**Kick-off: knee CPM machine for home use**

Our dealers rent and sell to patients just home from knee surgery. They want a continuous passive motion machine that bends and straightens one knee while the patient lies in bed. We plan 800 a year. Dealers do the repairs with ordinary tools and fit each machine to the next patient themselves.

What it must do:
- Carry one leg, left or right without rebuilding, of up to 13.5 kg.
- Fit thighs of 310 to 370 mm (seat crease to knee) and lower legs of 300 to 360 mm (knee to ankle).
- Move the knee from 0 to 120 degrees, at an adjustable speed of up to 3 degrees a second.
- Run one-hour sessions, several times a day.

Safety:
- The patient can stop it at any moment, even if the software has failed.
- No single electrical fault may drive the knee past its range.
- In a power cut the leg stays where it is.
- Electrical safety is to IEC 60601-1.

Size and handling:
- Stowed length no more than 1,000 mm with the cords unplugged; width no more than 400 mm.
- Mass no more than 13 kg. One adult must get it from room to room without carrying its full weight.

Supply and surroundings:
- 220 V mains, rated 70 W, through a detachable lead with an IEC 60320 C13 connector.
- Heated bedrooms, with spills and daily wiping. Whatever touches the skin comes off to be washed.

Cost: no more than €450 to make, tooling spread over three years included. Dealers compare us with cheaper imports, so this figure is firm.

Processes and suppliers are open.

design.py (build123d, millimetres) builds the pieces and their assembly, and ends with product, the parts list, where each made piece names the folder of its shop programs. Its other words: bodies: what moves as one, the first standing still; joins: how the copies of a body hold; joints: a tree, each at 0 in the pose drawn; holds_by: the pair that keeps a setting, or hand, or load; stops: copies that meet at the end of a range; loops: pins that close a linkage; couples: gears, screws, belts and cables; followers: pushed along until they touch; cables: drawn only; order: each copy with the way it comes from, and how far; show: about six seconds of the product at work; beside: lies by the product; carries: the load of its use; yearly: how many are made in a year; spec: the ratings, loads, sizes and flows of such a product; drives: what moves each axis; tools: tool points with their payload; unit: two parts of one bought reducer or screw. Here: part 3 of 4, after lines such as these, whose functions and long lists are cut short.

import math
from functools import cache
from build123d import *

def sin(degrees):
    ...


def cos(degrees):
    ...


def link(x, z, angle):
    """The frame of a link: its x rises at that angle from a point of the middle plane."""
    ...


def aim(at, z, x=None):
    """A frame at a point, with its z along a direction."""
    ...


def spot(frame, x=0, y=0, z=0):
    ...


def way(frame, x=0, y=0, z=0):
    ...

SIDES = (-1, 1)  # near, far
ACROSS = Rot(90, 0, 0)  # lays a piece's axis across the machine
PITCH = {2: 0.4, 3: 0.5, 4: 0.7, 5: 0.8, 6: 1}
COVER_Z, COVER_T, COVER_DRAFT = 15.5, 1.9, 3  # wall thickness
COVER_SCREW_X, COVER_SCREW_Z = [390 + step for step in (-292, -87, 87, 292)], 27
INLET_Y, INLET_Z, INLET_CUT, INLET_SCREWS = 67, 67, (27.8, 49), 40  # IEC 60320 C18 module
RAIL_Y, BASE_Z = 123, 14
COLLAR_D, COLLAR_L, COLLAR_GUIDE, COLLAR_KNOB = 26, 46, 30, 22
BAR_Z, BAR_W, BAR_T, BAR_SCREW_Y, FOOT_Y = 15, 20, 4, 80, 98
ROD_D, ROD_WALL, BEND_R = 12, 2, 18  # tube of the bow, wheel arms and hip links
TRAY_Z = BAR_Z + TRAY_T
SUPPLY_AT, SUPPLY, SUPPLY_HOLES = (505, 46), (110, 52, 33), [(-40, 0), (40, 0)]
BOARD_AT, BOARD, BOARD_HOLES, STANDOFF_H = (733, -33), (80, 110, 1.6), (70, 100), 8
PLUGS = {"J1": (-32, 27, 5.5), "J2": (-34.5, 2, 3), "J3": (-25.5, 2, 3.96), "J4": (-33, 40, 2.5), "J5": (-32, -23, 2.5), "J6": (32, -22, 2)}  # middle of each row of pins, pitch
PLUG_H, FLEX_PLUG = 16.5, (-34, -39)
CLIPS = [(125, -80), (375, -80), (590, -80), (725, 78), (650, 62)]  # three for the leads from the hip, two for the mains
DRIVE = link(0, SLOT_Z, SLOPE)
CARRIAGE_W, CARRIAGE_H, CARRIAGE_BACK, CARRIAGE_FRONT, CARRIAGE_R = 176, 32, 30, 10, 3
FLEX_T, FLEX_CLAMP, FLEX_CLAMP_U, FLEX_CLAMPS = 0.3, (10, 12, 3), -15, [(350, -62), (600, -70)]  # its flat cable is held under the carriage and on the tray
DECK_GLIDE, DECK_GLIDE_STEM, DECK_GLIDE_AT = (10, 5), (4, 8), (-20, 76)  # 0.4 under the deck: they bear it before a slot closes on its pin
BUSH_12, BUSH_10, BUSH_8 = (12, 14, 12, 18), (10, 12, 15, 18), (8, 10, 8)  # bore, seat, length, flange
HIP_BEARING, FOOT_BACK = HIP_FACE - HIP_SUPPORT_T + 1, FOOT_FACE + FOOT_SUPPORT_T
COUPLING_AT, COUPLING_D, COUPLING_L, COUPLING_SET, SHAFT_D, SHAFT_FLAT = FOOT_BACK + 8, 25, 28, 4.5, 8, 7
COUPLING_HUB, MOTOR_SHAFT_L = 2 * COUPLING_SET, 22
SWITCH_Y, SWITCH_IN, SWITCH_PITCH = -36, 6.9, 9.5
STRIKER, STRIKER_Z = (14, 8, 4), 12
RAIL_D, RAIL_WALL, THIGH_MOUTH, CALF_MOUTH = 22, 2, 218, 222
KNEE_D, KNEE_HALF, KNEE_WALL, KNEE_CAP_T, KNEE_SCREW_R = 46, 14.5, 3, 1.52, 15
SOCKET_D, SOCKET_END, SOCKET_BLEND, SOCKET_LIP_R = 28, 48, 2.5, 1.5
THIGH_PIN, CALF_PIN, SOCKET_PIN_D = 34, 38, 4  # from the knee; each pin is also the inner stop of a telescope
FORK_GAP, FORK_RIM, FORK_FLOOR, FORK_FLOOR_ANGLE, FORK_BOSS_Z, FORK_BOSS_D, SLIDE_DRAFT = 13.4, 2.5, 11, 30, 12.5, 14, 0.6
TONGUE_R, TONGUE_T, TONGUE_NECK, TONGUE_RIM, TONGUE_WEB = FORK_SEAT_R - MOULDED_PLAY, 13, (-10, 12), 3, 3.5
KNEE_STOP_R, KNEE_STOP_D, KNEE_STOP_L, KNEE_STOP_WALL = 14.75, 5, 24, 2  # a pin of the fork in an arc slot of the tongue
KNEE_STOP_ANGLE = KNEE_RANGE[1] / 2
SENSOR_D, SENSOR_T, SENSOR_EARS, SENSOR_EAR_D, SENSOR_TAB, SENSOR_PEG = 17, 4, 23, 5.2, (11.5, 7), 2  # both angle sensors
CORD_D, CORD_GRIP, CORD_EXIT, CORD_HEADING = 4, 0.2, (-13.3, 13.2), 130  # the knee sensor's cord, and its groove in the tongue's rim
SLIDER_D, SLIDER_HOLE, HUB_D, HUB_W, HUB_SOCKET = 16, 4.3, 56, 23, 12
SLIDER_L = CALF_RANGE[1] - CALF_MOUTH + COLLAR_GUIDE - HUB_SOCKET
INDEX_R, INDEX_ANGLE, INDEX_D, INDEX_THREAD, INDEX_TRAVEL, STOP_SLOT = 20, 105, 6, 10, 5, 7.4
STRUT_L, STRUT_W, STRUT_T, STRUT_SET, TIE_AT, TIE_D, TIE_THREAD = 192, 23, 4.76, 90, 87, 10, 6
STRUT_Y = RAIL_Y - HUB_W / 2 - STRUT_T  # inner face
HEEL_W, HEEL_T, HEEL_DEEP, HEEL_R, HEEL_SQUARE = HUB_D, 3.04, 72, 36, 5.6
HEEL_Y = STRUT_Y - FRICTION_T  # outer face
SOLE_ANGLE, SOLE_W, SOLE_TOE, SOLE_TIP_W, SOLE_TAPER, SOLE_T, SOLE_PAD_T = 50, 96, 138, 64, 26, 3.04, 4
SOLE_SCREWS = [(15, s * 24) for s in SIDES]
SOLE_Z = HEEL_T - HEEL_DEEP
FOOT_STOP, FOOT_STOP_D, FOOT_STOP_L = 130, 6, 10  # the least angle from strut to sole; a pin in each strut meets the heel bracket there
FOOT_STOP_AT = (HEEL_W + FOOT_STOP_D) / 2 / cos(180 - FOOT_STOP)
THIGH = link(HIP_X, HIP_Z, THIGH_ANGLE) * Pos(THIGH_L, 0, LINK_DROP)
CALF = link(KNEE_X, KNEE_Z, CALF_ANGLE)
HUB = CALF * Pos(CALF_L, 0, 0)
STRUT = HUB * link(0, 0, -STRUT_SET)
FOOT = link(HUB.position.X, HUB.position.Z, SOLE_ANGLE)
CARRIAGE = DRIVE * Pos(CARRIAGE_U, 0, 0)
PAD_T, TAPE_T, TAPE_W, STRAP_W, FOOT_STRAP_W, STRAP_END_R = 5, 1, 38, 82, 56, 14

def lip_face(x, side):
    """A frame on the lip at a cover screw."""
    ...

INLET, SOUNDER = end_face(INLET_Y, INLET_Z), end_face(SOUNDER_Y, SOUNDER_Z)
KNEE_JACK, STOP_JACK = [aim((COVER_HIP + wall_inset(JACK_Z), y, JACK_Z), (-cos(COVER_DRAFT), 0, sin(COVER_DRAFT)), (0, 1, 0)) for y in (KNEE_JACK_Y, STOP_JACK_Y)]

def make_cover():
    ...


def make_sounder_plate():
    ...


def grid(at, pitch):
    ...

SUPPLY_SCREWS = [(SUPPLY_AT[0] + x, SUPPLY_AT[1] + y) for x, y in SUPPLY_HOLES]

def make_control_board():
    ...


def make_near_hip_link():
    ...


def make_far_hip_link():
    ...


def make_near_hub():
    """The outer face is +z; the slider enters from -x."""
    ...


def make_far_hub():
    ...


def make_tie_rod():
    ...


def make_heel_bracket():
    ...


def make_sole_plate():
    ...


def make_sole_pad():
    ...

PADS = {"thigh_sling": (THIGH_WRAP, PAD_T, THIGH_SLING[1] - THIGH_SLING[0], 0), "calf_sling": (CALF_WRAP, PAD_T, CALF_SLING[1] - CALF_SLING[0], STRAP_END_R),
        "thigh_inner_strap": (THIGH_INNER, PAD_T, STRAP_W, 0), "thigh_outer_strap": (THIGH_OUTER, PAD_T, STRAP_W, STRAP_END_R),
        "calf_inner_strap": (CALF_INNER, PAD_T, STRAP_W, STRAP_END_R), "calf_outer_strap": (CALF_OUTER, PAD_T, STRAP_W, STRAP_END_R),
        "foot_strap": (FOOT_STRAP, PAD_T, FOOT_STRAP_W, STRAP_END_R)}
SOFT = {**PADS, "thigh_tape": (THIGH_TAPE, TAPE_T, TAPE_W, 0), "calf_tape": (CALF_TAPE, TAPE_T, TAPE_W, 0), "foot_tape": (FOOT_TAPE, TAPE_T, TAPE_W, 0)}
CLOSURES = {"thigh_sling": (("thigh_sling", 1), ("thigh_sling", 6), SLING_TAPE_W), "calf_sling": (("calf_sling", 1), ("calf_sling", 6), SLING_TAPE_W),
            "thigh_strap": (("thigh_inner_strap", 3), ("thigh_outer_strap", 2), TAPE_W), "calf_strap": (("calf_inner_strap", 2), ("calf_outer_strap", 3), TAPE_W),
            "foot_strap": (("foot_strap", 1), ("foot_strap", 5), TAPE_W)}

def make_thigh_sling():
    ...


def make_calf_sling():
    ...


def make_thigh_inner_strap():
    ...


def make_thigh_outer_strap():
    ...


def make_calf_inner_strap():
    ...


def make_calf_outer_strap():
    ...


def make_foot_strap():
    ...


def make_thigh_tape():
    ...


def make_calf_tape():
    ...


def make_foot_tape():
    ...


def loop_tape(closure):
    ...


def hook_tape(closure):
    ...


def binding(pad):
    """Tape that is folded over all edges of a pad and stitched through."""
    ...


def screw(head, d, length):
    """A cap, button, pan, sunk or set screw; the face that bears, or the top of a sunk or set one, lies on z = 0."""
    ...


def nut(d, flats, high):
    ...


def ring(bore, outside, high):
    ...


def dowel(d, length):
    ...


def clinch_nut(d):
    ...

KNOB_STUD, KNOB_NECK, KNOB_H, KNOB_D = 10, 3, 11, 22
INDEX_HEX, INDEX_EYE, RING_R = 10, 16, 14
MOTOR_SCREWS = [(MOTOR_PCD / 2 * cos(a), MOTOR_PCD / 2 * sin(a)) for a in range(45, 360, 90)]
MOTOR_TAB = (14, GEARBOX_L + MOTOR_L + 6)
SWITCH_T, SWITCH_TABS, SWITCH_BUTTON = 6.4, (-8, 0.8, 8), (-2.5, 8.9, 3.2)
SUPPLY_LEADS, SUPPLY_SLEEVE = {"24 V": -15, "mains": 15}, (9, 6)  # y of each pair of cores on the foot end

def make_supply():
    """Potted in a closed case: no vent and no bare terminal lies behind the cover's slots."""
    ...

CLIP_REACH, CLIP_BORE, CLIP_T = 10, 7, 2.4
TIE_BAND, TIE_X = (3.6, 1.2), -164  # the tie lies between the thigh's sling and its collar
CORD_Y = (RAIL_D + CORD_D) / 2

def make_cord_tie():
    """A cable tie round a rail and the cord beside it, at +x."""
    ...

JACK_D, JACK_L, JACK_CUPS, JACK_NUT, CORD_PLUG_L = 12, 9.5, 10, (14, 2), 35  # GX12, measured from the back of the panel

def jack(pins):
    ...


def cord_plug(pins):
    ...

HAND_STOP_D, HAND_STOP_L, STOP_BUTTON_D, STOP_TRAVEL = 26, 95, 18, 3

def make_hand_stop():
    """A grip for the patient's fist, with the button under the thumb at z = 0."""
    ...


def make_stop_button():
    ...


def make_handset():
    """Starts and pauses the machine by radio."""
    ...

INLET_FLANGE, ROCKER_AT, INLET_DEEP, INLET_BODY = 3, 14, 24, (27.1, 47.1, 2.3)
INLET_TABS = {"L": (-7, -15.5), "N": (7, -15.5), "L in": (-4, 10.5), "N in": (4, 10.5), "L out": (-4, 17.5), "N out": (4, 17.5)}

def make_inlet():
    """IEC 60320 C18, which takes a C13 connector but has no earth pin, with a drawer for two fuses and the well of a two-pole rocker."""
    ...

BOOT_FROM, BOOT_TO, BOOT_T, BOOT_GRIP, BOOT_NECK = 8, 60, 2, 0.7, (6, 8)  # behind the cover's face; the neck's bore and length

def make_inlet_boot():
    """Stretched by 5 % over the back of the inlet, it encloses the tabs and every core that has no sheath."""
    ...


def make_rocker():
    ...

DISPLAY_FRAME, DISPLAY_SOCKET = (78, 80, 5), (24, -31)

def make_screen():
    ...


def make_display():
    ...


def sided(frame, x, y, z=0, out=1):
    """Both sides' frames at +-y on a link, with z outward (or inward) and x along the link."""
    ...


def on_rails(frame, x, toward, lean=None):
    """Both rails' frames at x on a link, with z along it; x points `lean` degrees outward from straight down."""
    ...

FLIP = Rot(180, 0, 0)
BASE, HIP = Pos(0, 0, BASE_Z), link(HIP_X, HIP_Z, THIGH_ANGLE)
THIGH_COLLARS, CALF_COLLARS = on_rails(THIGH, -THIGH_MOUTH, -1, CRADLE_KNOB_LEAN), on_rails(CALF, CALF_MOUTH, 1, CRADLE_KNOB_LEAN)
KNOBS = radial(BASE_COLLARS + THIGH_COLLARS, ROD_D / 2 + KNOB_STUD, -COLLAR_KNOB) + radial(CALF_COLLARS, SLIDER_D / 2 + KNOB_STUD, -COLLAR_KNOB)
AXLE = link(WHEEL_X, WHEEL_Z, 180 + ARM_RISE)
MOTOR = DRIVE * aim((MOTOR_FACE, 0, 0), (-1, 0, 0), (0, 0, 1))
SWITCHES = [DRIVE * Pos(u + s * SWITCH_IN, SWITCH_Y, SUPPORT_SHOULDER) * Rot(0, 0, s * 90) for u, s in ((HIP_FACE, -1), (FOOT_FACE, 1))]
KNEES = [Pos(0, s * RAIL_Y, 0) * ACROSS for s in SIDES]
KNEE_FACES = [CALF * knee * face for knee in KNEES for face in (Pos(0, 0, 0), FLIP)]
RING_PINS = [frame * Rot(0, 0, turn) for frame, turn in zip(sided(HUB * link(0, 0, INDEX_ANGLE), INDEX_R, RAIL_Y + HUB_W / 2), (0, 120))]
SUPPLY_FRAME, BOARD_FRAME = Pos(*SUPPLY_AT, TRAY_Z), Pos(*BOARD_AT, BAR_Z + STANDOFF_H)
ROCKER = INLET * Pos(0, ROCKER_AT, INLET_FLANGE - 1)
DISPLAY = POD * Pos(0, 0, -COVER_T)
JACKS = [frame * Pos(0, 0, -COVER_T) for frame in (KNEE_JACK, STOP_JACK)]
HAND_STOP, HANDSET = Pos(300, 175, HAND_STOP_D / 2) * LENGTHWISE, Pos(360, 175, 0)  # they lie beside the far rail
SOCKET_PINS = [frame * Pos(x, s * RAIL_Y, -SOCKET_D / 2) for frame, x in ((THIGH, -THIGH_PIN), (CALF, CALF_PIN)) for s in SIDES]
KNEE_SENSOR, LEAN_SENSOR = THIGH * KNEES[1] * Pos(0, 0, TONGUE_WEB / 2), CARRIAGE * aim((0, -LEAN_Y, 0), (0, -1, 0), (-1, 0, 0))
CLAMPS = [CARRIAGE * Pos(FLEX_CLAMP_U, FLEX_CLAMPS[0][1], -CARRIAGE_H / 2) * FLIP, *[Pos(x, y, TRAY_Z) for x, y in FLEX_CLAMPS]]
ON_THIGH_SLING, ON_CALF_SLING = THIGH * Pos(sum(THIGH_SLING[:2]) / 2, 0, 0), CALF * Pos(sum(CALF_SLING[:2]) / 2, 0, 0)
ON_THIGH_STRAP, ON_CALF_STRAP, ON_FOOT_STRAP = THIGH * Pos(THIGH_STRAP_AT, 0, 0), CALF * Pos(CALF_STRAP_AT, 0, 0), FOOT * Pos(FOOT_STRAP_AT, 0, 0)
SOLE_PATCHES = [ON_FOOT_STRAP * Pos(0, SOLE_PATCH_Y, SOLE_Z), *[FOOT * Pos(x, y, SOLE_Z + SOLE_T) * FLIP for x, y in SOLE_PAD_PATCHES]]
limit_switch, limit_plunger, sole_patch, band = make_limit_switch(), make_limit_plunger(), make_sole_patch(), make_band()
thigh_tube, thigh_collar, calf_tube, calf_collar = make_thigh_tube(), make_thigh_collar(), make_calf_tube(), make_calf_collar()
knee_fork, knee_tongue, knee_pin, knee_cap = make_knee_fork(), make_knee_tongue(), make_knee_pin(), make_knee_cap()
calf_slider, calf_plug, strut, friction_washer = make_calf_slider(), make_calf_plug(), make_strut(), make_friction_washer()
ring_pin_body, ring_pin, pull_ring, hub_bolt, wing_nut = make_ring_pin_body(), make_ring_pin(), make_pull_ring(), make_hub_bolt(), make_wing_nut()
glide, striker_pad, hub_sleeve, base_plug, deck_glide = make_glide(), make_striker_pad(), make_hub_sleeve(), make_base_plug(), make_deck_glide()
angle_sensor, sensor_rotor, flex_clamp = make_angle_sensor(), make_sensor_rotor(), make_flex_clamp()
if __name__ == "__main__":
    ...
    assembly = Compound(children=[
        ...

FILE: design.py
        *[CARRIAGE * aim((x, SWITCH_Y, STRIKER_Z), (x, 0, 0), (0, 1, 0)) * striker_pad for x in (-CARRIAGE_BACK, CARRIAGE_FRONT)],  # Striker pad
        *[p * limit_switch for p in SWITCHES],  # Limit switch
        *[p * limit_plunger for p in SWITCHES],  # Limit plunger
        *[p * Pos(s * SWITCH_PITCH / 2, 0, SWITCH_T) * screw("cap", 2, 12) for p in SWITCHES for s in SIDES],  # Switch screw
        SUPPLY_FRAME * make_supply(),  # Power supply-1
        *[Pos(x, y, BAR_Z) * FLIP * screw("button", 3, 5) for x, y in SUPPLY_SCREWS],  # Supply screw
        BOARD_FRAME * make_control_board(),  # Control board-1
        *[BOARD_FRAME * Pos(x, y, BOARD[2]) * screw("button", 3, 6) for x, y in grid((0, 0), BOARD_HOLES)],  # Board screw
        Pos(0, 0, 0) * make_cover(),  # Cover-1
        *[lip_face(x, s) * screw("pan", 4, 8) for s in SIDES for x in COVER_SCREW_X],  # Cover screw
        DISPLAY * make_screen(),  # Touch screen-1
        DISPLAY * make_display(),  # Display module-1
        INLET * make_inlet(),  # Mains inlet-1
        ROCKER * Rot(0, -9, 0) * make_rocker(),  # Rocker-1
        *[INLET * Pos(s * INLET_SCREWS / 2, 0, INLET_FLANGE) * screw("sunk", 3, 8) for s in SIDES],  # Inlet screw
        *[INLET * Pos(s * INLET_SCREWS / 2, 0, -COVER_T) * FLIP * Rot(0, 0, 30) * nut(3, 5.5, 2.4) for s in SIDES],  # Inlet nut
        INLET * make_inlet_boot(),  # Inlet boot-1
        SOUNDER * make_sounder_plate(),  # Sounder plate-1
        JACKS[0] * jack(6),  # Knee socket-1
        JACKS[0] * cord_plug(6),  # Knee plug-1
        JACKS[1] * jack(2),  # Stop socket-1
        JACKS[1] * cord_plug(2),  # Stop plug-1
        *[p * nut(JACK_D, *JACK_NUT) for p in (KNEE_JACK, STOP_JACK)],  # Socket nut
        HAND_STOP * make_hand_stop(),  # Hand stop-1
        HAND_STOP * make_stop_button(),  # Stop button-1
        HANDSET * make_handset(),  # Handset-1
        HIP * make_near_hip_link(),  # Near hip link-1
        HIP * make_far_hip_link(),  # Far hip link-1
        HIP * Pos(0, 20, 0) * ACROSS * ring(5, ROD_D - 2 * ROD_WALL, 40),  # Hip pin-1
        *[p * thigh_tube for p in on_rails(THIGH, 0, -1)],  # Thigh tube
        *[p * thigh_collar for p in THIGH_COLLARS],  # Thigh collar
        *[p * band for p in (THIGH * Pos(COLLAR_L / 2 - THIGH_MOUTH, 0, 0), CALF * Pos(CALF_MOUTH - COLLAR_L / 2, 0, 0))],  # Band
        *[THIGH * p * knee_tongue for p in KNEES],  # Knee tongue
        *[THIGH * p * Pos(0, 0, -TONGUE_T / 2) * ring(BUSH_8[0] + 0.06, *BUSH_8[1:]) for p in KNEES],  # Knee bush
        *[CALF * p * knee_fork for p in KNEES],  # Knee fork
        *[CALF * p * knee_pin for p in KNEES],  # Knee pin
        *[CALF * p * Rot(0, 0, KNEE_STOP_ANGLE) * Pos(KNEE_STOP_R, 0, -KNEE_STOP_L / 2) * ring(3, KNEE_STOP_D, KNEE_STOP_L) for p in KNEES],  # Knee stop
        *[p * Pos(0, 0, KNEE_HALF) * knee_cap for p in KNEE_FACES],  # Knee cap
        *[p * Pos(s * KNEE_SCREW_R, 0, KNEE_HALF + KNEE_CAP_T) * screw("pan", 2.2, 6.5) for p in KNEE_FACES for s in SIDES],  # Knee cap screw
        KNEE_SENSOR * angle_sensor,  # Knee sensor-1
        CALF * KNEES[1] * Pos(0, 0, TONGUE_WEB / 2) * sensor_rotor,  # Sensor rotor-1
        THIGH * aim((TIE_X, RAIL_Y, 0), (1, 0, 0), (0, -1, 0)) * make_cord_tie(),  # Cord tie-1
        *[p * ring(2.4, SOCKET_PIN_D, SOCKET_D) for p in SOCKET_PINS],  # Socket pin
        *[p * calf_tube for p in on_rails(CALF, 0, 1)],  # Calf tube
        *[p * calf_collar for p in CALF_COLLARS],  # Calf collar
        *[p * calf_slider for p in on_rails(HUB, -HUB_SOCKET, -1, -90)],  # Calf slider
        *[p * calf_plug for p in on_rails(HUB, -HUB_SOCKET - SLIDER_L, 1)],  # Calf plug
        HUB * KNEES[0] * make_near_hub(),  # Near hub-1
        HUB * KNEES[1] * make_far_hub(),  # Far hub-1
        *[p * hub_sleeve for p in sided(HUB, 0, RAIL_Y + HUB_W / 2, out=-1)],  # Hub sleeve
        *[p * screw("set", 4, 6) for p in sided(HUB, -INDEX_R, RAIL_Y - HUB_W / 2, out=-1)],  # Slider set screw
        *[p * screw("cap", 4, 10) for p in sided(HUB, INDEX_R, RAIL_Y - HUB_W / 2, out=-1)],  # Stop screw
        *[p * ring_pin_body for p in RING_PINS],  # Ring pin body
        *[p * ring_pin for p in RING_PINS],  # Ring pin
        *[p * Pos(0, 0, INDEX_EYE + RING_R) * ACROSS * pull_ring for p in RING_PINS],  # Pull ring
        *[STRUT * Pos(0, y, 0) * ACROSS * strut for y in (-STRUT_Y, STRUT_Y + STRUT_T)],  # Strut
        *[p * dowel(FOOT_STOP_D, FOOT_STOP_L) for p in sided(STRUT, FOOT_STOP_AT, STRUT_Y + STRUT_T, out=-1)],  # Foot stop
        STRUT * Pos(TIE_AT, 0, 0) * ACROSS * make_tie_rod(),  # Tie rod-1
        *[p * screw("cap", 6, 16) for p in sided(STRUT, TIE_AT, STRUT_Y + STRUT_T)],  # Tie rod screw
        FOOT * make_heel_bracket(),  # Heel bracket-1
        *[p * friction_washer for p in sided(FOOT, 0, HEEL_Y)],  # Friction washer
        *[p * hub_bolt for p in sided(FOOT, 0, HEEL_Y - HEEL_T, out=-1)],  # Hub bolt
        *[p * ring(5.3, 10, 1) for p in sided(FOOT, 0, RAIL_Y + HUB_W / 2)],  # Wing nut washer
        *[p * wing_nut for p in sided(FOOT * link(0, 0, 90), 0, RAIL_Y + HUB_W / 2 + 1)],  # Wing nut

        FOOT * Pos(0, 0, SOLE_Z) * make_sole_plate(),  # Sole plate-1
        *[FOOT * Pos(x, y, SOLE_Z + SOLE_T) * clinch_nut(5) for x, y in SOLE_SCREWS],  # Sole nut
        *[FOOT * Pos(x, y, -HEEL_DEEP) * FLIP * screw("button", 5, 8) for x, y in SOLE_SCREWS],  # Sole screw
        FOOT * Pos(0, 0, SOLE_Z + SOLE_T + 2 * TAPE_T) * make_sole_pad(),  # Sole pad-1
        *[p * sole_patch for p in SOLE_PATCHES],  # Sole hook
        *[p * Pos(0, 0, -TAPE_T) * sole_patch for p in SOLE_PATCHES],  # Sole loop
        ON_FOOT_STRAP * make_foot_strap(),  # Foot strap-1
        ON_FOOT_STRAP * binding("foot_strap"),  # Foot strap binding-1
        ON_FOOT_STRAP * make_foot_tape(),  # Foot tape-1
        ON_FOOT_STRAP * loop_tape("foot_strap"),  # Foot strap loop-1
        ON_FOOT_STRAP * hook_tape("foot_strap"),  # Foot strap hook-1
        ON_THIGH_SLING * make_thigh_sling(),  # Thigh sling-1
        ON_THIGH_SLING * binding("thigh_sling"),  # Thigh sling binding-1
        ON_THIGH_SLING * loop_tape("thigh_sling"),  # Thigh sling loop-1
        ON_THIGH_SLING * hook_tape("thigh_sling"),  # Thigh sling hook-1
        ON_THIGH_STRAP * make_thigh_inner_strap(),  # Thigh inner strap-1
        ON_THIGH_STRAP * binding("thigh_inner_strap"),  # Thigh inner strap binding-1
        ON_THIGH_STRAP * make_thigh_outer_strap(),  # Thigh outer strap-1
        ON_THIGH_STRAP * binding("thigh_outer_strap"),  # Thigh outer strap binding-1
        ON_THIGH_STRAP * make_thigh_tape(),  # Thigh tape-1
        ON_THIGH_STRAP * loop_tape("thigh_strap"),  # Thigh strap loop-1
        ON_THIGH_STRAP * hook_tape("thigh_strap"),  # Thigh strap hook-1
        ON_CALF_SLING * make_calf_sling(),  # Calf sling-1
        ON_CALF_SLING * binding("calf_sling"),  # Calf sling binding-1
        ON_CALF_SLING * loop_tape("calf_sling"),  # Calf sling loop-1
        ON_CALF_SLING * hook_tape("calf_sling"),  # Calf sling hook-1
        ON_CALF_STRAP * make_calf_inner_strap(),  # Calf inner strap-1
        ON_CALF_STRAP * binding("calf_inner_strap"),  # Calf inner strap binding-1
        ON_CALF_STRAP * make_calf_outer_strap(),  # Calf outer strap-1
        ON_CALF_STRAP * binding("calf_outer_strap"),  # Calf outer strap binding-1
        ON_CALF_STRAP * make_calf_tape(),  # Calf tape-1
        ON_CALF_STRAP * loop_tape("calf_strap"),  # Calf strap loop-1
        ON_CALF_STRAP * hook_tape("calf_strap"),  # Calf strap hook-1
    ])


# ======== The product

def copies(name, *numbers):
    return [f"{name}-{n}" for n in numbers]


def every(name, count):
    return copies(name, *range(1, count + 1))


def titled(*words):
    return " ".join(words).replace("_", " ").capitalize()


def soft_goods(limb):
    """The pads of the thigh, calf or foot, with all that is sewn to them."""
    names = [*map(titled, SOFT), *[titled(pad, "binding") for pad in PADS], *[titled(closure, half) for closure in CLOSURES for half in HALVES]]
    return [f"{name}-1" for name in names if name.startswith(limb)]


def made(material, finish, folder=None, **more):
    return {"material": material, "finish": finish, "folder": folder, **more}


def standard(name, finish="stainless steel"):
    return {"bought": name, "finish": finish}


def unit(name, material, finish, grams, *threads, **more):
    return {"bought": name, "material": material, "finish": finish, "grams": grams, **({"threads": list(threads)} if threads else {}), **more}


def thread(d, start, end, male=False, pitch=None):
    return {"male": male, "d": d, "pitch": pitch or PITCH[d], "from": list(start), "to": list(end)}


def joined(how, first, second):
    """Each copy of the first list with its partner in the second, or all with one."""
    return [[a, b, how] for a, b in zip(first, second if len(second) > 1 else second * len(first))]


def put(names, direction=None, travel=30, **more):
    return {"put": [names] if isinstance(names, str) else names, **({"from": list(direction), "travel": travel} if direction else {}), **more}


def each(name, frames, travel=20, first=1):
    """Copies that go in one by one, each along its own frame's z."""
    return [put(f"{name}-{n}", way(frame, z=1), travel) for n, frame in enumerate(frames, first)]


def both(name, travel=30, first=1, out=1):
    """A near and a far copy that go in from the outside, or from the inside."""
    return [put(f"{name}-{n}", (0, s * out, 0), travel) for n, s in enumerate(SIDES, first)]


def knob_steps(*numbers):
    return [put([f"Star knob-{n}", f"Knob stud-{n}"], way(KNOBS[n - 1], z=1), 15) for n in numbers]


def lead(d, colour, *points):
    """A cable through points; a bare point lies on the frame, and the cable heads from each point's neighbour to the other."""
    stops = [p if isinstance(p[0], str) else ("frame", p) for p in points]
    at = [Vector(*stop[1]) for stop in stops]
    aheads = [sum(((b - a).normalized() for a, b in zip(at[max(k - 1, 0):k + 1], at[max(k - 1, 0) + 1:k + 2])), Vector()).normalized() for k in range(len(at))]
    return {"d": d, "finish": f"{colour} plastic", "through": [[stop[0], list(stop[1]), [round(v, 4) for v in ahead]] for stop, ahead in zip(stops, aheads)]}


def coil(start, end, turns):
    """The points of a coiled cord, four to a turn."""
    frame, count = aim(start, Vector(end) - Vector(start), (0, 1, 0)), 4 * turns
    return [spot(frame, 3 * CORD_D * cos(90 * k), 3 * CORD_D * sin(90 * k), math.dist(start, end) * k / count) for k in range(count + 1)]


def plugged(name, pin=0):
    """The last two points of a core that goes down into a plug of the board, so many half pitches from its middle."""
    x, y, pitch = PLUGS[name]
    return [spot(BOARD_FRAME, x, y + pin * pitch / 2, BOARD[2] + z) for z in (PLUG_H + 2, 1)]


def clipped(clips, y, z):
    """Through those clips, toward the foot."""
    return [(x + end * 7, y + side + math.copysign(CLIP_REACH, side), TRAY_Z + (CLIP_BORE + CLIP_T) / 2 + z) for x, side in clips for end in SIDES]


def clamped(frame):
    """Through a flat cable's clamp, toward the foot."""
    return [spot(frame, end * (FLEX_CLAMP[0] / 2 + reach), 0, FLEX_CLAMP[2] / 2) for end, reach in ((-1, 3), (-1, 0), (1, 0), (1, 3))]


def inlet_tab(name):
    """The first two points of a core that leaves a tab of the inlet."""
    return [spot(INLET, *INLET_TABS[name], -INLET_DEEP - z) for z in (8, 14)]


def supply_lead(pair, pin):
    """The last two points of one of the supply's own cores."""
    return [spot(SUPPLY_FRAME, SUPPLY[0] / 2 + SUPPLY_SLEEVE[1] + out, SUPPLY_LEADS[pair] + 1.2 * pin, SUPPLY[2] / 2) for out in (8, 0)]


def switch_lug(switch, side):
    """The first two points of a core that leaves the common or the normally closed lug."""
    return [spot(switch, SWITCH_TABS[0] * side, y, SWITCH_T / 2) for y in (-9.3, -13)]


def hinge(name, on, moves, frame, limits=None, **more):
    """A hinge across the machine; a positive turn lifts what points to the foot."""
    return {"name": name, "type": "hinge", "on": on, "moves": moves, "at": spot(frame), "axis": [0, -1, 0], **({"range": limits} if limits else {}), **more}


def slide(name, on, moves, at, axis, limits, **more):
    return {"name": name, "type": "slide", "on": on, "moves": moves, "at": at, "axis": axis, "range": limits, **more}


STEEL, SHEET, ALUMINIUM, BENT_ALUMINIUM, NYLON = "mild steel S235", "steel DC01", "aluminium 6061-T6", "aluminium 5052-H32", "PA6-GF30"
PAINT, ANODISED, BLACK_ZINC, BLACK = "#1d1d1f paint", "#222225 anodised", "#1d1d1f zinc", "#1d1d1f plastic"
CLOTH, TAPE, HALVES = "#17171a fabric", "#26262b fabric", ("loop", "hook")
GEAR_MOTOR = "planetary gear motor 42 mm, 24 V, 420 rpm, 0.8 N m"
LEAD_SCREW = "rolled lead screw Tr16x4, 616 long with 560 of thread, ends machined, with flanged bronze nut"
MICROSWITCH = "limit microswitch with pin plunger, changeover, 5 A, solder lugs"
MAINS_INLET = "IEC appliance inlet with two-pole switch and two fuses T2A, C18, 10 A, screwed"
TOUCH_DISPLAY = "serial touch display module 4 inch, 5 V 1 W"
ANGLE_SENSOR = "hollow-shaft rotary position sensor, two separate tracks of 10 k with six leads, conductive plastic"
TURN_SENSOR = "hollow-shaft rotary position sensor, one track of 10 k, conductive plastic"
STOP_SWITCH = "corded hand stop switch, red latching button, normally closed, 24 V 1 A, 2 m cord"
STAR_KNOB = "low star knob 22, M5x10 stud"
RING_PIN = "ring-pull index plunger M10x1, pin 6, travel 5, spring inside"
PLAIN_BUSH_12 = unit("flanged plain bush 12 x 14 x 12, flange 18, plastic", "filled pa6 with solid lubricant", "dark grey plastic", 0.9)

PIECES = {
    "Cover": made("ABS V0", "#f1f0f6 plastic"), "Sounder plate": made("ABS", "#f6f6fa plastic"), "Tray": made(BENT_ALUMINIUM, PAINT),
    "Base tube": made(STEEL, PAINT), "Cross bar": made(STEEL, PAINT), "Base collar": made(ALUMINIUM, ANODISED),
    "Bow": made(STEEL, BLACK_ZINC), "Pivot tube": made(STEEL, BLACK_ZINC), "Base plug": made(ALUMINIUM, ANODISED), "Guide plug": made(ALUMINIUM, ANODISED),
    "Wheel arm": made(STEEL, BLACK_ZINC), "Wheel hub": made(ALUMINIUM, ANODISED), "Axle": made(ALUMINIUM, ANODISED),
    "Wheel": made("PA6", BLACK), "Cap washer": made(ALUMINIUM, ANODISED),
    "Hip support": made(ALUMINIUM, "aluminium"), "Foot support": made(ALUMINIUM, "aluminium"),
    "Bearing cap": made(SHEET, "zinc steel"), "Motor bracket": made(SHEET, "zinc steel"), "Buffer": made("rubber NBR", "black rubber"),
    "Carriage": made(ALUMINIUM, ANODISED), "Carriage pin": made("stainless steel 303", "stainless steel"), "Striker pad": made("rubber NBR", "black rubber"),
    "Control board": made("FR4", "green"),
    "Near hip link": made("stainless steel 304", "stainless steel"), "Far hip link": made("stainless steel 304", "stainless steel"),
    "Thigh tube": made(ALUMINIUM, PAINT), "Thigh collar": made(ALUMINIUM, PAINT), "Band": made(BENT_ALUMINIUM, PAINT),
    "Calf tube": made(ALUMINIUM, PAINT), "Calf collar": made(ALUMINIUM, PAINT),
    "Knee fork": made(NYLON, BLACK), "Knee tongue": made(NYLON, BLACK), "Knee pin": made("stainless steel 303", "stainless steel"),
    "Knee cap": made(BENT_ALUMINIUM, ANODISED), "Calf slider": made(ALUMINIUM, ANODISED), "Calf plug": made(ALUMINIUM, ANODISED),
    "Near hub": made(ALUMINIUM, ANODISED), "Far hub": made(ALUMINIUM, ANODISED), "Strut": made(STEEL, PAINT), "Tie rod": made(ALUMINIUM, ANODISED),
    "Hub sleeve": made("stainless steel 303", "stainless steel"), "Friction washer": made("rubber NBR", "black rubber"), "Heel bracket": made(BENT_ALUMINIUM, PAINT),
    "Sole plate": made(BENT_ALUMINIUM, "aluminium"), "Sole pad": made("foam EVA", "black foam"),
    **{titled(name): made("fabric", CLOTH if name in PADS else TAPE) for name in SOFT},

    **{titled(pad, "binding"): unit("binding tape 18, black polyester, cut to length", "fabric", TAPE, 6 if "sling" in pad else 4) for pad in PADS},
    **{titled(closure, half): unit(f"hook-and-loop tape {width}, sew-on, the pair cut for the {titled(closure).lower()}", "fabric", TAPE, 2.5)
       for closure, (_, _, width) in CLOSURES.items() for half in HALVES},
    **{titled("sole", half): unit("hook-and-loop patch 38 x 30, self-adhesive hook and sew-on loop", "fabric", TAPE, 0.5) for half in HALVES},
    "Rubber foot": standard("FOOT 20x11", "black rubber"), "Glide": unit("rubber saddle glide for 12 mm tube, 8 high", "rubber", "black rubber", 4),
    "Deck glide": unit("screw-in glide 10 x 5, stud M4x8", "acetal", "white plastic", 0.6, thread(DECK_GLIDE_STEM[0], (0, 0, 0), (0, 0, -DECK_GLIDE_STEM[1]), male=True)),
    "Arm set screw": standard("ISO4026 M4x5"), "Slider set screw": standard("ISO4026 M4x6"),
    **{name: standard("ISO4026 M4x8", "blackened steel") for name in ("Axle set screw", "Rod set screw", "Coupling set screw")},
    "Cap washer screw": standard("ISO10642 M5x12"), "Pivot screw": standard("ISO10642 M5x12"), "Sensor screw": standard("ISO4762 M2x8"),
    "Foot stop": standard("ISO2338 6x10", "blackened steel"), "Thrust washer": unit("nylon washer 6.4 x 11 x 1.6", "pa6", "white plastic", 0.1),
    "Inlet screw": standard("ISO10642 M3x8"), "Inlet nut": standard("ISO4032 M3"),
    "Flange nut": standard("CLINCH M4", "zinc steel"), "Bracket nut": standard("CLINCH M5", "zinc steel"), "Sole nut": standard("CLINCH M5", "zinc steel"),
    "Standoff": standard("STANDOFF M3x8", "zinc steel"),
    "Clip stud": standard("STUD M4x10", "zinc steel"), "Clip nut": standard("ISO10511 M4"), "Tray screw": standard("ISO7380 M5x8"),
    "Hip support screw": standard("ISO4762 M5x12"), "Foot support screw": standard("ISO4762 M5x16"), "Bracket screw": standard("ISO4762 M5x8"),
    "Bearing cap screw": standard("ISO4762 M4x10"), "Motor screw": standard("ISO4762 M4x8"), "Lead nut screw": standard("ISO4762 M4x20"),
    "Switch screw": standard("ISO4762 M2x12"), "Supply screw": standard("ISO7380 M3x5"), "Board screw": standard("ISO7380 M3x6"),
    "Cover screw": standard("ISO7045 M4x8"), "Knee cap screw": standard("TAPPING 2.2x6.5"), "Stop screw": standard("ISO4762 M4x10"),
    "Tie rod screw": standard("ISO4762 M6x16"), "Sole screw": standard("ISO7380 M5x8"),
    "Wing nut washer": standard("ISO7089 M5", "blackened steel"), "Wing nut": standard("DIN315 M5", "blackened steel"),
    "Lock nut": standard("ISO4035 M10x1", "zinc steel"), "Bearing outer ring": standard("BEARING 6000", "steel"), "Bearing inner ring": standard("BEARING 6000", "steel"),
    "Hip bush": PLAIN_BUSH_12, "Carriage bush": PLAIN_BUSH_12,
    "Knee bush": unit("plain bush 8 x 10 x 8, plastic", "filled pa6 with solid lubricant", "dark grey plastic", 0.3),
    "Strut bush": unit("flanged plain bush 10 x 12 x 15, flange 18, plastic", "filled pa6 with solid lubricant", "dark grey plastic", 0.9),
    "Star knob": unit(STAR_KNOB, "pa6, glass-filled", BLACK, 3),
    "Knob stud": unit(STAR_KNOB, "zinc steel", "zinc steel", 3, thread(5, (0, 0, 0), (0, 0, -KNOB_STUD), male=True)),
    "Guide rod": unit("hardened ground shaft 12 h6 x 594, chromed", "hardened shaft steel", "chrome", 527),
    "Lead screw": unit(LEAD_SCREW, "steel C45", "steel", 715, thread(10, (0, 0, FOOT_BACK), (0, 0, COUPLING_AT - 0.5), male=True, pitch=1)),
    "Lead nut": unit(LEAD_SCREW, "phosphor bronze", "bronze", 125),
    "Circlip": unit("external circlip DIN 471 10 x 1", "spring steel", "blackened steel", 0.3, flexible=True),
    "Shim ring": unit("shim ring 10 x 14 x 1", "steel", "steel", 0.6),
    "Coupling": unit("Oldham coupling 25 x 28, bores 8 and 8, 3 N m, for 2 mm of offset and 3 degrees", "aluminium and acetal", "aluminium", 28,
                     *[thread(4, (-COUPLING_D / 2, 0, z), (-SHAFT_D / 2, 0, z)) for z in (COUPLING_SET, COUPLING_L - COUPLING_SET)]),
    "Gearbox": unit(GEAR_MOTOR, "steel and zinc", "steel", 290, *[thread(4, (x, y, 0), (x, y, -8)) for x, y in MOTOR_SCREWS]),
    "Motor": unit(GEAR_MOTOR, "zinc steel", "grey zinc steel", 340), "Motor shaft": unit(GEAR_MOTOR, "steel C45", "steel", 12),
    "Limit switch": unit(MICROSWITCH, "pbt", "black plastic", 1.6), "Limit plunger": unit(MICROSWITCH, "pbt", "red plastic", 0.02),
    "Power supply": unit("potted medical power supply 24 V 90 W, 3.75 A, 85-264 V AC, IEC 60601-1, 2 x MOPP, IP67, sheathed mains lead, 110 x 52 x 33", "pc", "black plastic", 290,
                         *[thread(3, (x, y, 0), (x, y, 4)) for x, y in SUPPLY_HOLES]),
    "Cable clip": unit("nylon P-clip 7 mm, 10 wide, M4, black", "pa6", "black plastic", 0.8, flexible=True),
    "Cord tie": unit("cable tie 3.6 x 140, nylon, 180 N", "pa66", "black plastic", 0.7, flexible=True),
    **{f"{name} socket": unit(f"GX12 panel socket, {pins} pins, 3 A", "zinc alloy, nickel plated", "nickel", 6, thread(JACK_D, (0, 0, 0), (0, 0, JACK_L), male=True, pitch=1))
       for name, pins in (("Knee", 6), ("Stop", 2))},
    **{f"{name} plug": unit(f"GX12 cable plug, {pins} contacts, clamp for a cord of 4 to 5", "zinc alloy, nickel plated", "nickel", 12, thread(JACK_D, (0, 0, 4.5), (0, 0, JACK_L), pitch=1))
       for name, pins in (("Knee", 6), ("Stop", 2))},
    "Socket nut": unit("panel nut M12x1, 14 across flats", "brass, nickel plated", "nickel", 1, thread(JACK_D, (0, 0, 0), (0, 0, JACK_NUT[1]), pitch=1)),
    "Hand stop": unit(STOP_SWITCH, "abs", "light grey plastic", 32), "Stop button": unit(STOP_SWITCH, "abs", "#c8201a plastic", 2),
    "Handset": unit("two-key radio handset 433 MHz, with its cell", "abs", "white plastic", 20),
    "Inlet boot": unit("push-on insulating boot for a 27 x 47 IEC inlet module, 4 kV", "silicone rubber", "black rubber", 16),
    "Flat cable clamp": unit("self-adhesive clamp for flat cable 6 wide", "pa66", "white plastic", 0.4),
    "Touch screen": unit(TOUCH_DISPLAY, "glass", "#9a9ea3 plastic", 22), "Display module": unit(TOUCH_DISPLAY, "FR4 and steel", "#1f5f3a plastic", 60),
    "Mains inlet": unit(MAINS_INLET, "pa6", "black plastic", 28), "Rocker": unit(MAINS_INLET, "pc", "#c8201a plastic", 1.5),
    "Knee sensor": unit(ANGLE_SENSOR, "pbt", "blue plastic", 1.4), "Sensor rotor": unit(ANGLE_SENSOR, "pbt", "white plastic", 0.2),
    "Lean sensor": unit(TURN_SENSOR, "pbt", "blue plastic", 1.4), "Lean rotor": unit(TURN_SENSOR, "pbt", "white plastic", 0.2),
    "Hip pin": unit("spring pin ISO 8752 8 x 40", "spring steel", "blackened steel", 9),
    "Socket pin": unit("spring pin ISO 8752 4 x 28", "spring steel", "blackened steel", 1.7),
    "Knee stop": unit("spring pin ISO 8752 5 x 24", "spring steel", "blackened steel", 2.3),
    "Ring pin body": unit(RING_PIN, "zinc steel", "zinc steel", 14, thread(INDEX_THREAD, (0, 0, 0), (0, 0, 0.3 - HUB_W), male=True, pitch=1)),
    "Ring pin": unit(RING_PIN, "hardened steel", "zinc steel", 12),
    "Pull ring": unit("split key ring 30", "spring steel, nickel plated", "nickel", 3),
    "Hub bolt": unit("carriage bolt DIN 603 M5x40", "zinc steel", "zinc steel", 8, thread(5, (0, 0, -20), (0, 0, -40), male=True)),
}
for piece_name, piece in PIECES.items():
    if "folder" in piece:
        piece["folder"] = piece_name.lower().replace(" ", "_")

UP, DOWN, HIPWARD, FOOTWARD = (0, 0, 1), (0, 0, -1), (-1, 0, 0), (1, 0, 0)
UP_SCREW, DOWN_SCREW, UP_THIGH, UP_CALF, DOWN_CALF = way(DRIVE, 1), way(DRIVE, -1), way(THIGH, 1), way(CALF, 1), way(CALF, -1)
SOLE_UP, SOLE_DOWN = way(FOOT, z=1), way(FOOT, z=-1)

ORDER = [
    put(every("Cross bar", 3)), *both("Base tube"), put(every("Rubber foot", 4), DOWN),
    {"group": "extension", "steps": [
        put("Bow-1"), put("Pivot tube-1", UP), *both("Hip bush"), put(every("Glide", 2), DOWN),
        put(copies("Base collar", 1, 2), FOOTWARD, 280), put(copies("Base plug", 1, 2), FOOTWARD)]},
    put("@extension", HIPWARD, 260),
    {"group": "wheels", "steps": [
        put("Axle-1"), *both("Wheel hub", 45), put(every("Wheel arm", 2), way(AXLE, 1)), *both("Arm set screw", 10, out=-1),
        put(every("Axle set screw", 2), way(AXLE, -1), 12), *both("Wheel"), *both("Cap washer"), *both("Cap washer screw"),
        put(copies("Base collar", 3, 4), HIPWARD, 110), put(copies("Base plug", 3, 4), HIPWARD)]},
    put("@wheels", FOOTWARD, 130), *knob_steps(1, 2, 3, 4),
    {"group": "tray", "steps": [
        put("Tray-1"), *each("Flange nut", [lip_face(x, s) * FLIP for s in SIDES for x in COVER_SCREW_X], 10), put(every("Bracket nut", 2), DOWN),
        put(every("Standoff", 4) + every("Clip stud", len(CLIPS)), DOWN), put("Power supply-1", UP, 50), put(every("Supply screw", 2), DOWN)]},
    put("@tray", UP, 60), put(every("Tray screw", 6), UP), put(every("Cable clip", len(CLIPS)), UP), put(every("Clip nut", len(CLIPS)), UP),
    put(copies("Flat cable clamp", 2, 3), UP),
    {"group": "drive", "steps": [
        put("Carriage-1"), put(copies("Carriage bush", 1, 2), DOWN_SCREW), put(copies("Carriage bush", 3, 4), UP_SCREW), put("Striker pad-1", DOWN_SCREW), put("Striker pad-2", UP_SCREW),
        put(every("Deck glide", 2), way(DRIVE, z=1)), *both("Thrust washer", 20), *both("Strut bush", 20),
        put(["Lean sensor-1", "Lean rotor-1"], UP_SCREW), put(every("Sensor screw", 2), (0, -1, 0), 35), put("Flat cable clamp-1", way(DRIVE, z=-1)),
        put(["Lead screw-1", "Lead nut-1"], DOWN_SCREW, 120), put(every("Lead nut screw", 4), DOWN_SCREW), put(every("Guide rod", 2), DOWN_SCREW, 100),
        put(copies("Buffer", 1, 2), DOWN_SCREW), put(copies("Buffer", 3, 4), UP_SCREW), put("Hip support-1", DOWN_SCREW), put("Foot support-1", UP_SCREW, 50),
        *[put([f"Bearing outer ring-{n}", f"Bearing inner ring-{n}"], side, 45) for n, side in ((1, DOWN_SCREW), (2, UP_SCREW), (3, UP_SCREW))],
        put("Circlip-1", DOWN_SCREW), put("Bearing cap-1", UP_SCREW), put(every("Bearing cap screw", 4), UP_SCREW), put("Shim ring-1", UP_SCREW), put("Lock nut-1", UP_SCREW),
        *both("Rod set screw", 12), *both("Rod set screw", 12, first=3), put("Coupling-1", UP_SCREW), put("Coupling set screw-1", way(DRIVE, z=1)),
        *[put([f"Limit switch-{n}", f"Limit plunger-{n}"], way(DRIVE, z=1)) for n in (1, 2)], put(every("Switch screw", 4), way(DRIVE, z=1))]},
    put("@drive", UP, 100), put(every("Hip support screw", 2) + every("Foot support screw", 2), DOWN),
    put("Control board-1", UP), put(every("Board screw", 4), UP, 10),
    {"group": "motor", "steps": [put("Motor bracket-1"), put(["Gearbox-1", "Motor-1", "Motor shaft-1"], UP_SCREW, 40), put(every("Motor screw", 4), DOWN_SCREW, 15)]},
    {"put": ["@motor"], "path": [[(COUPLING_HUB + 0.5) * v for v in UP_SCREW], [0, 0, 35], [15, 0, 0], [0, 0, 70]]}, put(every("Bracket screw", 2), UP, 15), put("Coupling set screw-2", way(DRIVE, z=1)),
    {"group": "cover", "steps": [
        put("Cover-1"), put(["Touch screen-1", "Display module-1"], DOWN, 140), put(["Mains inlet-1", "Rocker-1"], way(INLET, z=1), 45),
        put(every("Inlet screw", 2), way(INLET, z=1)), put(every("Inlet nut", 2), way(INLET, z=-1), 35), put("Inlet boot-1", way(INLET, z=-1), 26),
        put("Sounder plate-1", way(SOUNDER, z=1)), put("Knee socket-1", way(KNEE_JACK, z=-1), 15), put("Stop socket-1", way(STOP_JACK, z=-1), 15), *each("Socket nut", JACKS, 12)]},
    # The cover's leads are plugged on the board before it goes down; what hangs outside it is plugged in last.
    put("@cover", UP, 140), *each("Cover screw", [lip_face(x, s) for s in SIDES for x in COVER_SCREW_X], 8.5),
    *[step for n, s in enumerate(SIDES, 1) for step in (
        {"group": f"strut {n}", "steps": [put(f"Strut-{n}"), put([f"Carriage pin-{n}", f"Foot stop-{n}"], (0, -s, 0), 15), put(f"Cap washer-{n + 2}", (0, s, 0)), put(f"Pivot screw-{n}", (0, s, 0))]},
        put(f"@strut {n}", (0, s, 0), 55))],
    put("Tie rod-1", FOOTWARD, 40), *both("Tie rod screw"),
    {"group": "near link", "steps": [put("Near hip link-1"), put("Hip pin-1", (0, 1, 0))]},
    put("@near link", (0, -1, 0), 140), put("Far hip link-1", (0, 1, 0), 120),
    {"group": "thigh", "steps": [put("Band-1"), *both("Thigh collar"), put(every("Thigh tube", 2), UP_THIGH)]},
    put("@thigh", UP_THIGH, 170), put(every("Guide plug", 2), UP_THIGH, 80), *knob_steps(5, 6),
    {"group": "calf", "steps": [
        put("Band-2"), *both("Calf collar"), put(every("Calf tube", 2), DOWN_CALF), put(every("Calf slider", 2), UP_CALF, 120),
        put(every("Calf plug", 2), DOWN_CALF, 120), *knob_steps(7, 8), put(every("Knee fork", 2), DOWN_CALF, 35), put(copies("Socket pin", 3, 4), way(CALF, z=-1)),
        put(["Near hub-1", "Far hub-1"], UP_CALF, 70), *both("Slider set screw", 15, out=-1),
        {"group": "near tongue", "steps": [put("Knee tongue-1"), put("Knee bush-1", (0, 1, 0))]},
        {"group": "far tongue", "steps": [put("Knee tongue-2"), put("Knee bush-2", (0, 1, 0)), put(["Knee sensor-1", "Sensor rotor-1"], (0, -1, 0))]},
        *[put(f"@{side} tongue", way(CALF * link(0, 0, FORK_FLOOR_ANGLE), -1), 50) for side in ("near", "far")],
        put(every("Knee pin", 2) + every("Knee stop", 2), (0, 1, 0), 35),
        *each("Knee cap", KNEE_FACES), *each("Knee cap screw", [p for p in KNEE_FACES for _ in SIDES], 12)]},
    put("@calf", UP_THIGH, 40), put(copies("Socket pin", 1, 2), way(THIGH, z=-1)), *both("Hub sleeve", 35), *both("Stop screw", 15, out=-1),
    *[step for n, s in enumerate(SIDES, 1) for step in (put([f"Ring pin body-{n}", f"Ring pin-{n}"], (0, s, 0), 35), put(f"Pull ring-{n}", in_place="threaded"))],
    {"group": "foot", "steps": [
        put("Sole plate-1"), put(every("Sole nut", 2), SOLE_UP), put("Heel bracket-1", SOLE_DOWN, 110), put(every("Sole screw", 2), SOLE_DOWN),
        put(copies("Sole hook", 2, 3, 4), SOLE_UP), {"group": "sole pad", "steps": [put("Sole pad-1"), put(copies("Sole loop", 2, 3, 4), SOLE_DOWN)]},
        put("@sole pad", SOLE_UP), *both("Friction washer")]},
    put("@foot", way(FOOT, 1), 80), *both("Hub bolt", 45, out=-1), *both("Wing nut washer", 12), *both("Wing nut", 12),
    put("Cord tie-1", in_place="tied"), put("Knee plug-1", way(KNEE_JACK, z=1), 12), put("Stop plug-1", way(STOP_JACK, z=1), 12),
    put(["Hand stop-1", "Stop button-1"], UP), put("Handset-1", UP),
    # The soft goods are sewn flat, wrapped on and pressed shut; they come off in the same way to be washed.
    put(["Sole hook-1", "Sole loop-1"], SOLE_DOWN), *[put(titled(name) + "-1", in_place="wound") for name in SOFT],
    *[put(titled(pad, "binding-1"), in_place="wound") for pad in PADS], *[put([titled(closure, f"{half}-1") for half in HALVES], in_place="wound") for closure in CLOSURES],
]

CORE, MAINS_CORE, MAINS_LEAD = 1.8, 2.2, 5.4  # diameters: 0.5 mm2; 0.75 mm2; 2 x 0.75 mm2 in a sheath, H03VV-F
SIGNAL_LEAD, SENSOR_LEAD = 2.8, 3.4  # 2 or 4 x 0.14 mm2; 6 x 0.14 mm2
SENSOR = KNEE_SENSOR * Pos(0, 0, CORD_D / 2)
# The slack that lets the cover be lifted by 100 and unplugged: 160 of mains lead, where 185 would reach the coupling
MAINS_LOOP = [(697, 70, 68), (692, 78, 76), (697, 86, 84), (710, 89, 88), (731, 89, 88), (746, 89, 83), (752, 89, 70), (752, 89, 42), (746, 88, 27)]
FLEX_BEND = [(330, 48), (319, 44), (315, 33), (319, 23), (330, 18.4)]  # x, z: the flat cable's bend, which rolls toward the hip at half the carriage's speed
COIL = coil((-40, 84, 88), (22, 84, 130), 14)  # 1.1 m of cord; the longest thigh and base draw it out to 0.4 m

# Rails. Mains, 100 to 240 V, 1.2 A: inlet, a fuse T2A in each pole, two-pole rocker, supply; there is no earth. Live and neutral are
#   insulated twice all the way: by the inlet's boot, then by the sheath of the supply's lead, which lies in two clips of its own.
#   24 V, 3.75 A: from the supply to J1. 5 V, 0.5 A: U3, for display, buzzer and comparators. 3.3 V, 0.1 A: U4, for controller, radio and sensors.
# Hand stop, normally closed: J4, in series with the coil of relay K1, which feeds the bridge. Pressed, cut or unplugged, it takes the
#   motor's supply away; the controller sees this, and waits for a new start. The handset starts and pauses by radio.
# Motor (2.6 A rated): H-bridge U2, by J2. The screw locks itself, so there is no brake. The controller reverses when the current rises.
# Limit switches, normally closed: both on J3, in series with the motor, each with a diode for the way back.
# Knee sensor: J5, six cores, so that its tracks share none. One track goes to the controller. The other works without it, at every length: U5 blocks
#   the bridge beyond 0 and 120 degrees, and the track's voltage sets the current limit in flexion. With any of its cores open, U5 and U7 block both ways.
#   The controller's track is wired the other way round, and its voltage sets the limit in extension.
# Lean sensor: J8, by a flat cable. It reads the struts against the carriage, however the machine stands. The controller reverses at a lean of
#   42 degrees and doesn't start with the cradle folded; without it, U7 blocks flexion at 43 degrees, or when a core is open.
# Touch display: J6, serial. No plug fits another's socket.
CABLES = [
    *[lead(MAINS_CORE, colour, inlet_tab(pole)[0], *[spot(INLET, INLET_TABS[pole][0], y, -INLET_DEEP - z) for y, z in ((-14, 14), (-2.5, 21), (9, 14))], inlet_tab(f"{pole} in")[0])
      for pole, colour in (("L", "brown"), ("N", "blue"))],
    *[lead(MAINS_CORE, colour, *inlet_tab(f"{pole} out"), spot(INLET, 2 * pin, 11, -46), spot(INLET, 1.2 * pin, 3, -51), spot(INLET, 1.2 * pin, 0, 4 - BOOT_TO))
      for pole, colour, pin in (("L", "brown", -1), ("N", "blue", 1))],
    lead(MAINS_LEAD, "black", *[spot(INLET, 0, 0, z - BOOT_TO) for z in (4, -BOOT_NECK[1], -BOOT_NECK[1] - 3)], *MAINS_LOOP, *clipped(CLIPS[3:4], 0, 0)[::-1], (700, 87, 21), (674, 75, 21),
         *clipped(CLIPS[4:], 0, 0)[::-1], (612, 71, 23), (592, 66, 29), *supply_lead("mains", 0)),
    *[lead(CORE, colour, *supply_lead("24 V", pin)[::-1], (598, pin * 2 + 16, 36), (622, pin * 2 - 22, 36), (646, pin * 2 - 34, 38), (678, pin * 2 - 33, 46), (692, pin * 2 - 14, 52), *plugged("J1", pin))
      for pin, colour in ((1, "red"), (-1, "black"))],
    *[lead(CORE, colour, *[spot(MOTOR, pin * MOTOR_TAB[0], -y, z - MOTOR_TAB[1]) for y, z in ((1.9, 1.5), (10, 1.5), (21, 9), (27, 28))],
           (712, pin * 2 - 38, 68 + 2 * pin), *plugged("J2", pin))
      for pin, colour in ((1, "red"), (-1, "black"))],
    *[lead(CORE, "orange", *switch_lug(SWITCHES[1], -pin), (655, SWITCH_Y + pin * 5, 88), (694, pin * 2 - 28, 62), *plugged("J3", 2 + pin)) for pin in SIDES],
    *[lead(CORE, "violet", *switch_lug(SWITCHES[0], pin), (19 - pin * 3, SWITCH_Y + pin * 7 - 3, 58), (13 - pin * 3, -62, 44), (34 - pin * 2, -80, 30 + pin), *clipped(CLIPS[:3], 0.5, 2.4 * pin),
           (665, pin * 2 - 72, 40), (694, pin * 2 - 47, 55), *plugged("J3", pin - 2)) for pin in SIDES],
    lead(SIGNAL_LEAD, "grey", *[spot(DISPLAY, *DISPLAY_SOCKET, -z) for z in (11.6, 20)], (733, -35, 97), (714, -48, 94), (692, -60, 104), (684, -74, 88), (712, -78, 76), (752, -64, 68), *plugged("J6")),
    lead(SENSOR_LEAD, "grey", *[spot(JACKS[0], z=-JACK_CUPS - z) for z in (0, 8)], (29, 62, 42), (29, 44, 26), (24, -40, 21), (40, -86, 21), *clipped(CLIPS[:3], -1.7, 0),
         (668, -84, 40), (688, -66, 55), *plugged("J5")),
    lead(SIGNAL_LEAD, "grey", *[spot(JACKS[1], z=-JACK_CUPS - z) for z in (0, 8)], (27, 39, 46), (29, 24, 33), (29, -38, 25), (44, -80, 22), *clipped(CLIPS[:3], 2, 0),
         (640, -76, 30), (664, -56, 48), (683, -41, 54), (689, -18, 57), (697, 3, 53), *plugged("J4")),
    lead(FLEX_T, "white", *[("carriage", spot(LEAN_SENSOR, x, y, SENSOR_T / 2)) for x, y in ((-10, SENSOR_TAB[1] / 2), (-10, 9), (-7, 15), (0, 17.5))],
         *[("carriage", at) for at in clamped(CLAMPS[0])[::-1]], *[(x, FLEX_CLAMPS[0][1], z) for x, z in FLEX_BEND], *clamped(CLAMPS[1]), *clamped(CLAMPS[2]),
         (660, -72, 19), *[spot(BOARD_FRAME, FLEX_PLUG[0] - x, FLEX_PLUG[1], BOARD[2] + 1) for x in (14, 2)]),
    # The knee sensor's case and cord are fast to the thigh, so that nothing of them moves at the knee.
    lead(CORD_D, "black", *[("thigh", spot(SENSOR, *at)) for at in ((-10.2, SENSOR_TAB[1] / 2), (-10.8, 8), CORD_EXIT, (-19, 17), (-26, 17.5, 1), (-35, 15.5, 4.5), (-45, 9.5, 10), (-57, 3, 11))],
         *[("thigh", spot(THIGH, x, RAIL_Y - y, z)) for x, y, z in ((-80, 14, 0), (TIE_X + 6, CORD_Y, 0), (TIE_X - 3, CORD_Y, 0), (-186, 19, 4), (-214, 22, 0))],
         *[("thigh" if k < len(COIL) / 2 else "frame", at) for k, at in enumerate(COIL[::-1])], (-56, 84, 72), *[spot(JACKS[0], z=CORD_PLUG_L + z) for z in (8, 0)]),
    lead(CORD_D, "grey", *[spot(JACKS[1], z=CORD_PLUG_L + z) for z in (0, 8)], (-60, 56, 52), (-66, 76, 50), (-56, 98, 49), (-34, 107, 49), (10, 107, 46), (48, 109, 36), (78, 126, 29),
         (110, 150, 12), (150, 170, 4), *[spot(HAND_STOP, z=-HAND_STOP_L - z) for z in (12, 0)]),
]

RAILS, SOCKETS = every("Thigh tube", 2) + every("Calf tube", 2), every("Knee tongue", 2) + every("Knee fork", 2)
CLAMPED = {"base length": 0, "thigh length": 0, "calf length": 0, "fold": 0}  # what knobs and ring pins hold while it runs


def setting(joint, carriage):
    """One length is set at a time, with the knee bent and the others clamped."""
    return {"carriage": carriage, **{name: 0 for name in CLAMPED if name != joint}}


product = {
    "name": "Knee CPM rehabilitation machine",
    "yearly": 800,
    "pieces": PIECES,

    "bodies": {
        "frame": ["Base tube-1"],
        "screw": ["Lead screw-1", *every("Bearing inner ring", 3), "Circlip-1", "Shim ring-1", "Lock nut-1", "Coupling-1", *every("Coupling set screw", 2), "Motor shaft-1"],
        "carriage": ["Carriage-1", "Lead nut-1", *every("Lead nut screw", 4), *every("Carriage bush", 4), *every("Strut bush", 2), *every("Thrust washer", 2),
                     *every("Striker pad", 2), *every("Deck glide", 2), "Lean sensor-1", *every("Sensor screw", 2), "Flat cable clamp-1"],
        "wheel frame": ["Axle-1", *every("Wheel arm", 2), *every("Wheel hub", 2), *every("Arm set screw", 2), *every("Axle set screw", 2),
                        *copies("Cap washer", 1, 2), *every("Cap washer screw", 2), *copies("Base plug", 3, 4)],
        "extension": ["Bow-1", "Pivot tube-1", *every("Hip bush", 2), *copies("Base plug", 1, 2), *every("Glide", 2)],
        "hip links": ["Near hip link-1", "Far hip link-1", "Hip pin-1", *every("Guide plug", 2)],
        "thigh": ["Band-1", *every("Thigh tube", 2), *every("Thigh collar", 2), *copies("Star knob", 5, 6), *copies("Knob stud", 5, 6), *every("Knee tongue", 2),
                  *every("Knee bush", 2), *copies("Socket pin", 1, 2), "Knee sensor-1", "Cord tie-1", *soft_goods("Thigh")],
        "calf": ["Band-2", *every("Calf tube", 2), *every("Calf collar", 2), *copies("Star knob", 7, 8), *copies("Knob stud", 7, 8), *every("Knee fork", 2),
                 *every("Knee pin", 2), *every("Knee stop", 2), *every("Knee cap", 4), *every("Knee cap screw", 8), *copies("Socket pin", 3, 4), "Sensor rotor-1", *soft_goods("Calf")],
        "hubs": ["Near hub-1", "Far hub-1", *every("Calf slider", 2), *every("Calf plug", 2), *every("Hub sleeve", 2), *every("Slider set screw", 2),
                 *every("Stop screw", 2), *every("Ring pin body", 2)],
        "struts": [*every("Strut", 2), "Tie rod-1", *every("Tie rod screw", 2), *every("Foot stop", 2),
                   *every("Carriage pin", 2), *copies("Cap washer", 3, 4), *every("Pivot screw", 2), "Lean rotor-1"],
        "foot": ["Heel bracket-1", *every("Friction washer", 2), *every("Hub bolt", 2), *every("Wing nut washer", 2), *every("Wing nut", 2),
                 "Sole plate-1", *every("Sole nut", 2), *every("Sole screw", 2), "Sole pad-1", *every("Sole hook", 4), *every("Sole loop", 4), *soft_goods("Foot")],
        "near ring pin": ["Ring pin-1", "Pull ring-1"], "far ring pin": ["Ring pin-2", "Pull ring-2"],
        "near wheel": ["Wheel-1"], "far wheel": ["Wheel-2"],
        "hip limit": ["Limit plunger-1"], "foot limit": ["Limit plunger-2"], "rocker": ["Rocker-1"], "stop button": ["Stop button-1"],
    },
    "joins": [
        # MIG fillets on the steel frames, TIG on the aluminium ones
        *joined("weld", every("Cross bar", 3), ["Base tube-1"]), *joined("weld", every("Cross bar", 3), ["Base tube-2"]), ["Pivot tube-1", "Bow-1", "weld"],
        *joined("weld", every("Thigh collar", 2), every("Thigh tube", 2)), *joined("weld", every("Thigh collar", 2), ["Band-1"]),
        *joined("weld", every("Calf collar", 2), every("Calf tube", 2)), *joined("weld", every("Calf collar", 2), ["Band-2"]),
        *joined("press", every("Flange nut", 8) + every("Bracket nut", 2) + every("Standoff", 4) + every("Clip stud", len(CLIPS)), ["Tray-1"]),
        *joined("press", every("Sole nut", 2), ["Sole plate-1"]), *joined("press", every("Hip bush", 2), ["Pivot tube-1"]),
        *joined("press", every("Carriage bush", 4) + every("Strut bush", 2), ["Carriage-1"]), *joined("press", every("Foot stop", 2), every("Strut", 2)),
        *joined("press", every("Knee bush", 2), every("Knee tongue", 2)), *joined("press", every("Knee pin", 2) + every("Knee stop", 2), 2 * every("Knee fork", 2)),
        *joined("press", ["Near hip link-1", "Far hip link-1"], ["Hip pin-1"]), ["Inlet boot-1", "Mains inlet-1", "press"],
        # Each rail is bedded in its knee socket with epoxy, on bare metal, and pinned through both walls.
        *joined("glue", RAILS, SOCKETS), *joined("press", 2 * every("Socket pin", 4), RAILS + SOCKETS),
        *joined("press", every("Bearing inner ring", 3), ["Lead screw-1"]), ["Circlip-1", "Lead screw-1", "snap"],
        # Retaining compound. Threadlocker goes on all set screws, the lock nut, and the screws of pivots, wheels, tie rod, lead nut and fold stops.
        *joined("glue", every("Base collar", 4), copies("Base tube", 1, 2, 1, 2)), *joined("glue", every("Hub sleeve", 2), ["Near hub-1", "Far hub-1"]),
        *joined("glue", every("Base plug", 4), ["Bow-1", "Bow-1", *every("Wheel arm", 2)]), *joined("glue", every("Guide plug", 2), ["Near hip link-1", "Far hip link-1"]),
        *joined("glue", every("Calf plug", 2), every("Calf slider", 2)),
        # Adhesive and adhesive tape
        *joined("glue", every("Glide", 2), ["Bow-1"]), *joined("glue", every("Striker pad", 2), ["Carriage-1"]),
        *joined("glue", every("Rubber foot", 4), copies("Cross bar", 1, 1, 3, 3)), *joined("glue", ["Display module-1", "Sounder plate-1"], ["Cover-1"]),
        *joined("glue", copies("Buffer", 1, 2), ["Hip support-1"]), *joined("glue", copies("Buffer", 3, 4), ["Foot support-1"]),
        *joined("glue", every("Friction washer", 2), ["Heel bracket-1"]), *joined("glue", every("Sole hook", 4), ["Sole plate-1"]),
        *joined("glue", every("Flat cable clamp", 3), ["Carriage-1", "Tray-1", "Tray-1"]), ["Knee sensor-1", "Knee tongue-2", "glue"], ["Cord tie-1", "Thigh tube-2", "tie"],
        *joined("linked", every("Pull ring", 2), every("Ring pin", 2)),
        *joined("sew", ["Thigh inner strap-1", "Thigh outer strap-1"], ["Thigh sling-1"]), *joined("sew", ["Calf inner strap-1", "Calf outer strap-1"], ["Calf sling-1"]),
        *joined("sew", ["Thigh tape-1", "Calf tape-1", "Foot tape-1"], ["Thigh outer strap-1", "Calf outer strap-1", "Foot strap-1"]), ["Sole loop-1", "Foot strap-1", "sew"], *joined("sew", copies("Sole loop", 2, 3, 4), ["Sole pad-1"]),
        *[[titled(pad, "binding-1"), titled(pad) + "-1", "sew"] for pad in PADS],
        *[[titled(closure, f"{half}-1"), titled(pad) + "-1", "sew"] for closure, laps in CLOSURES.items() for half, (pad, _) in zip(HALVES, laps)],
    ],
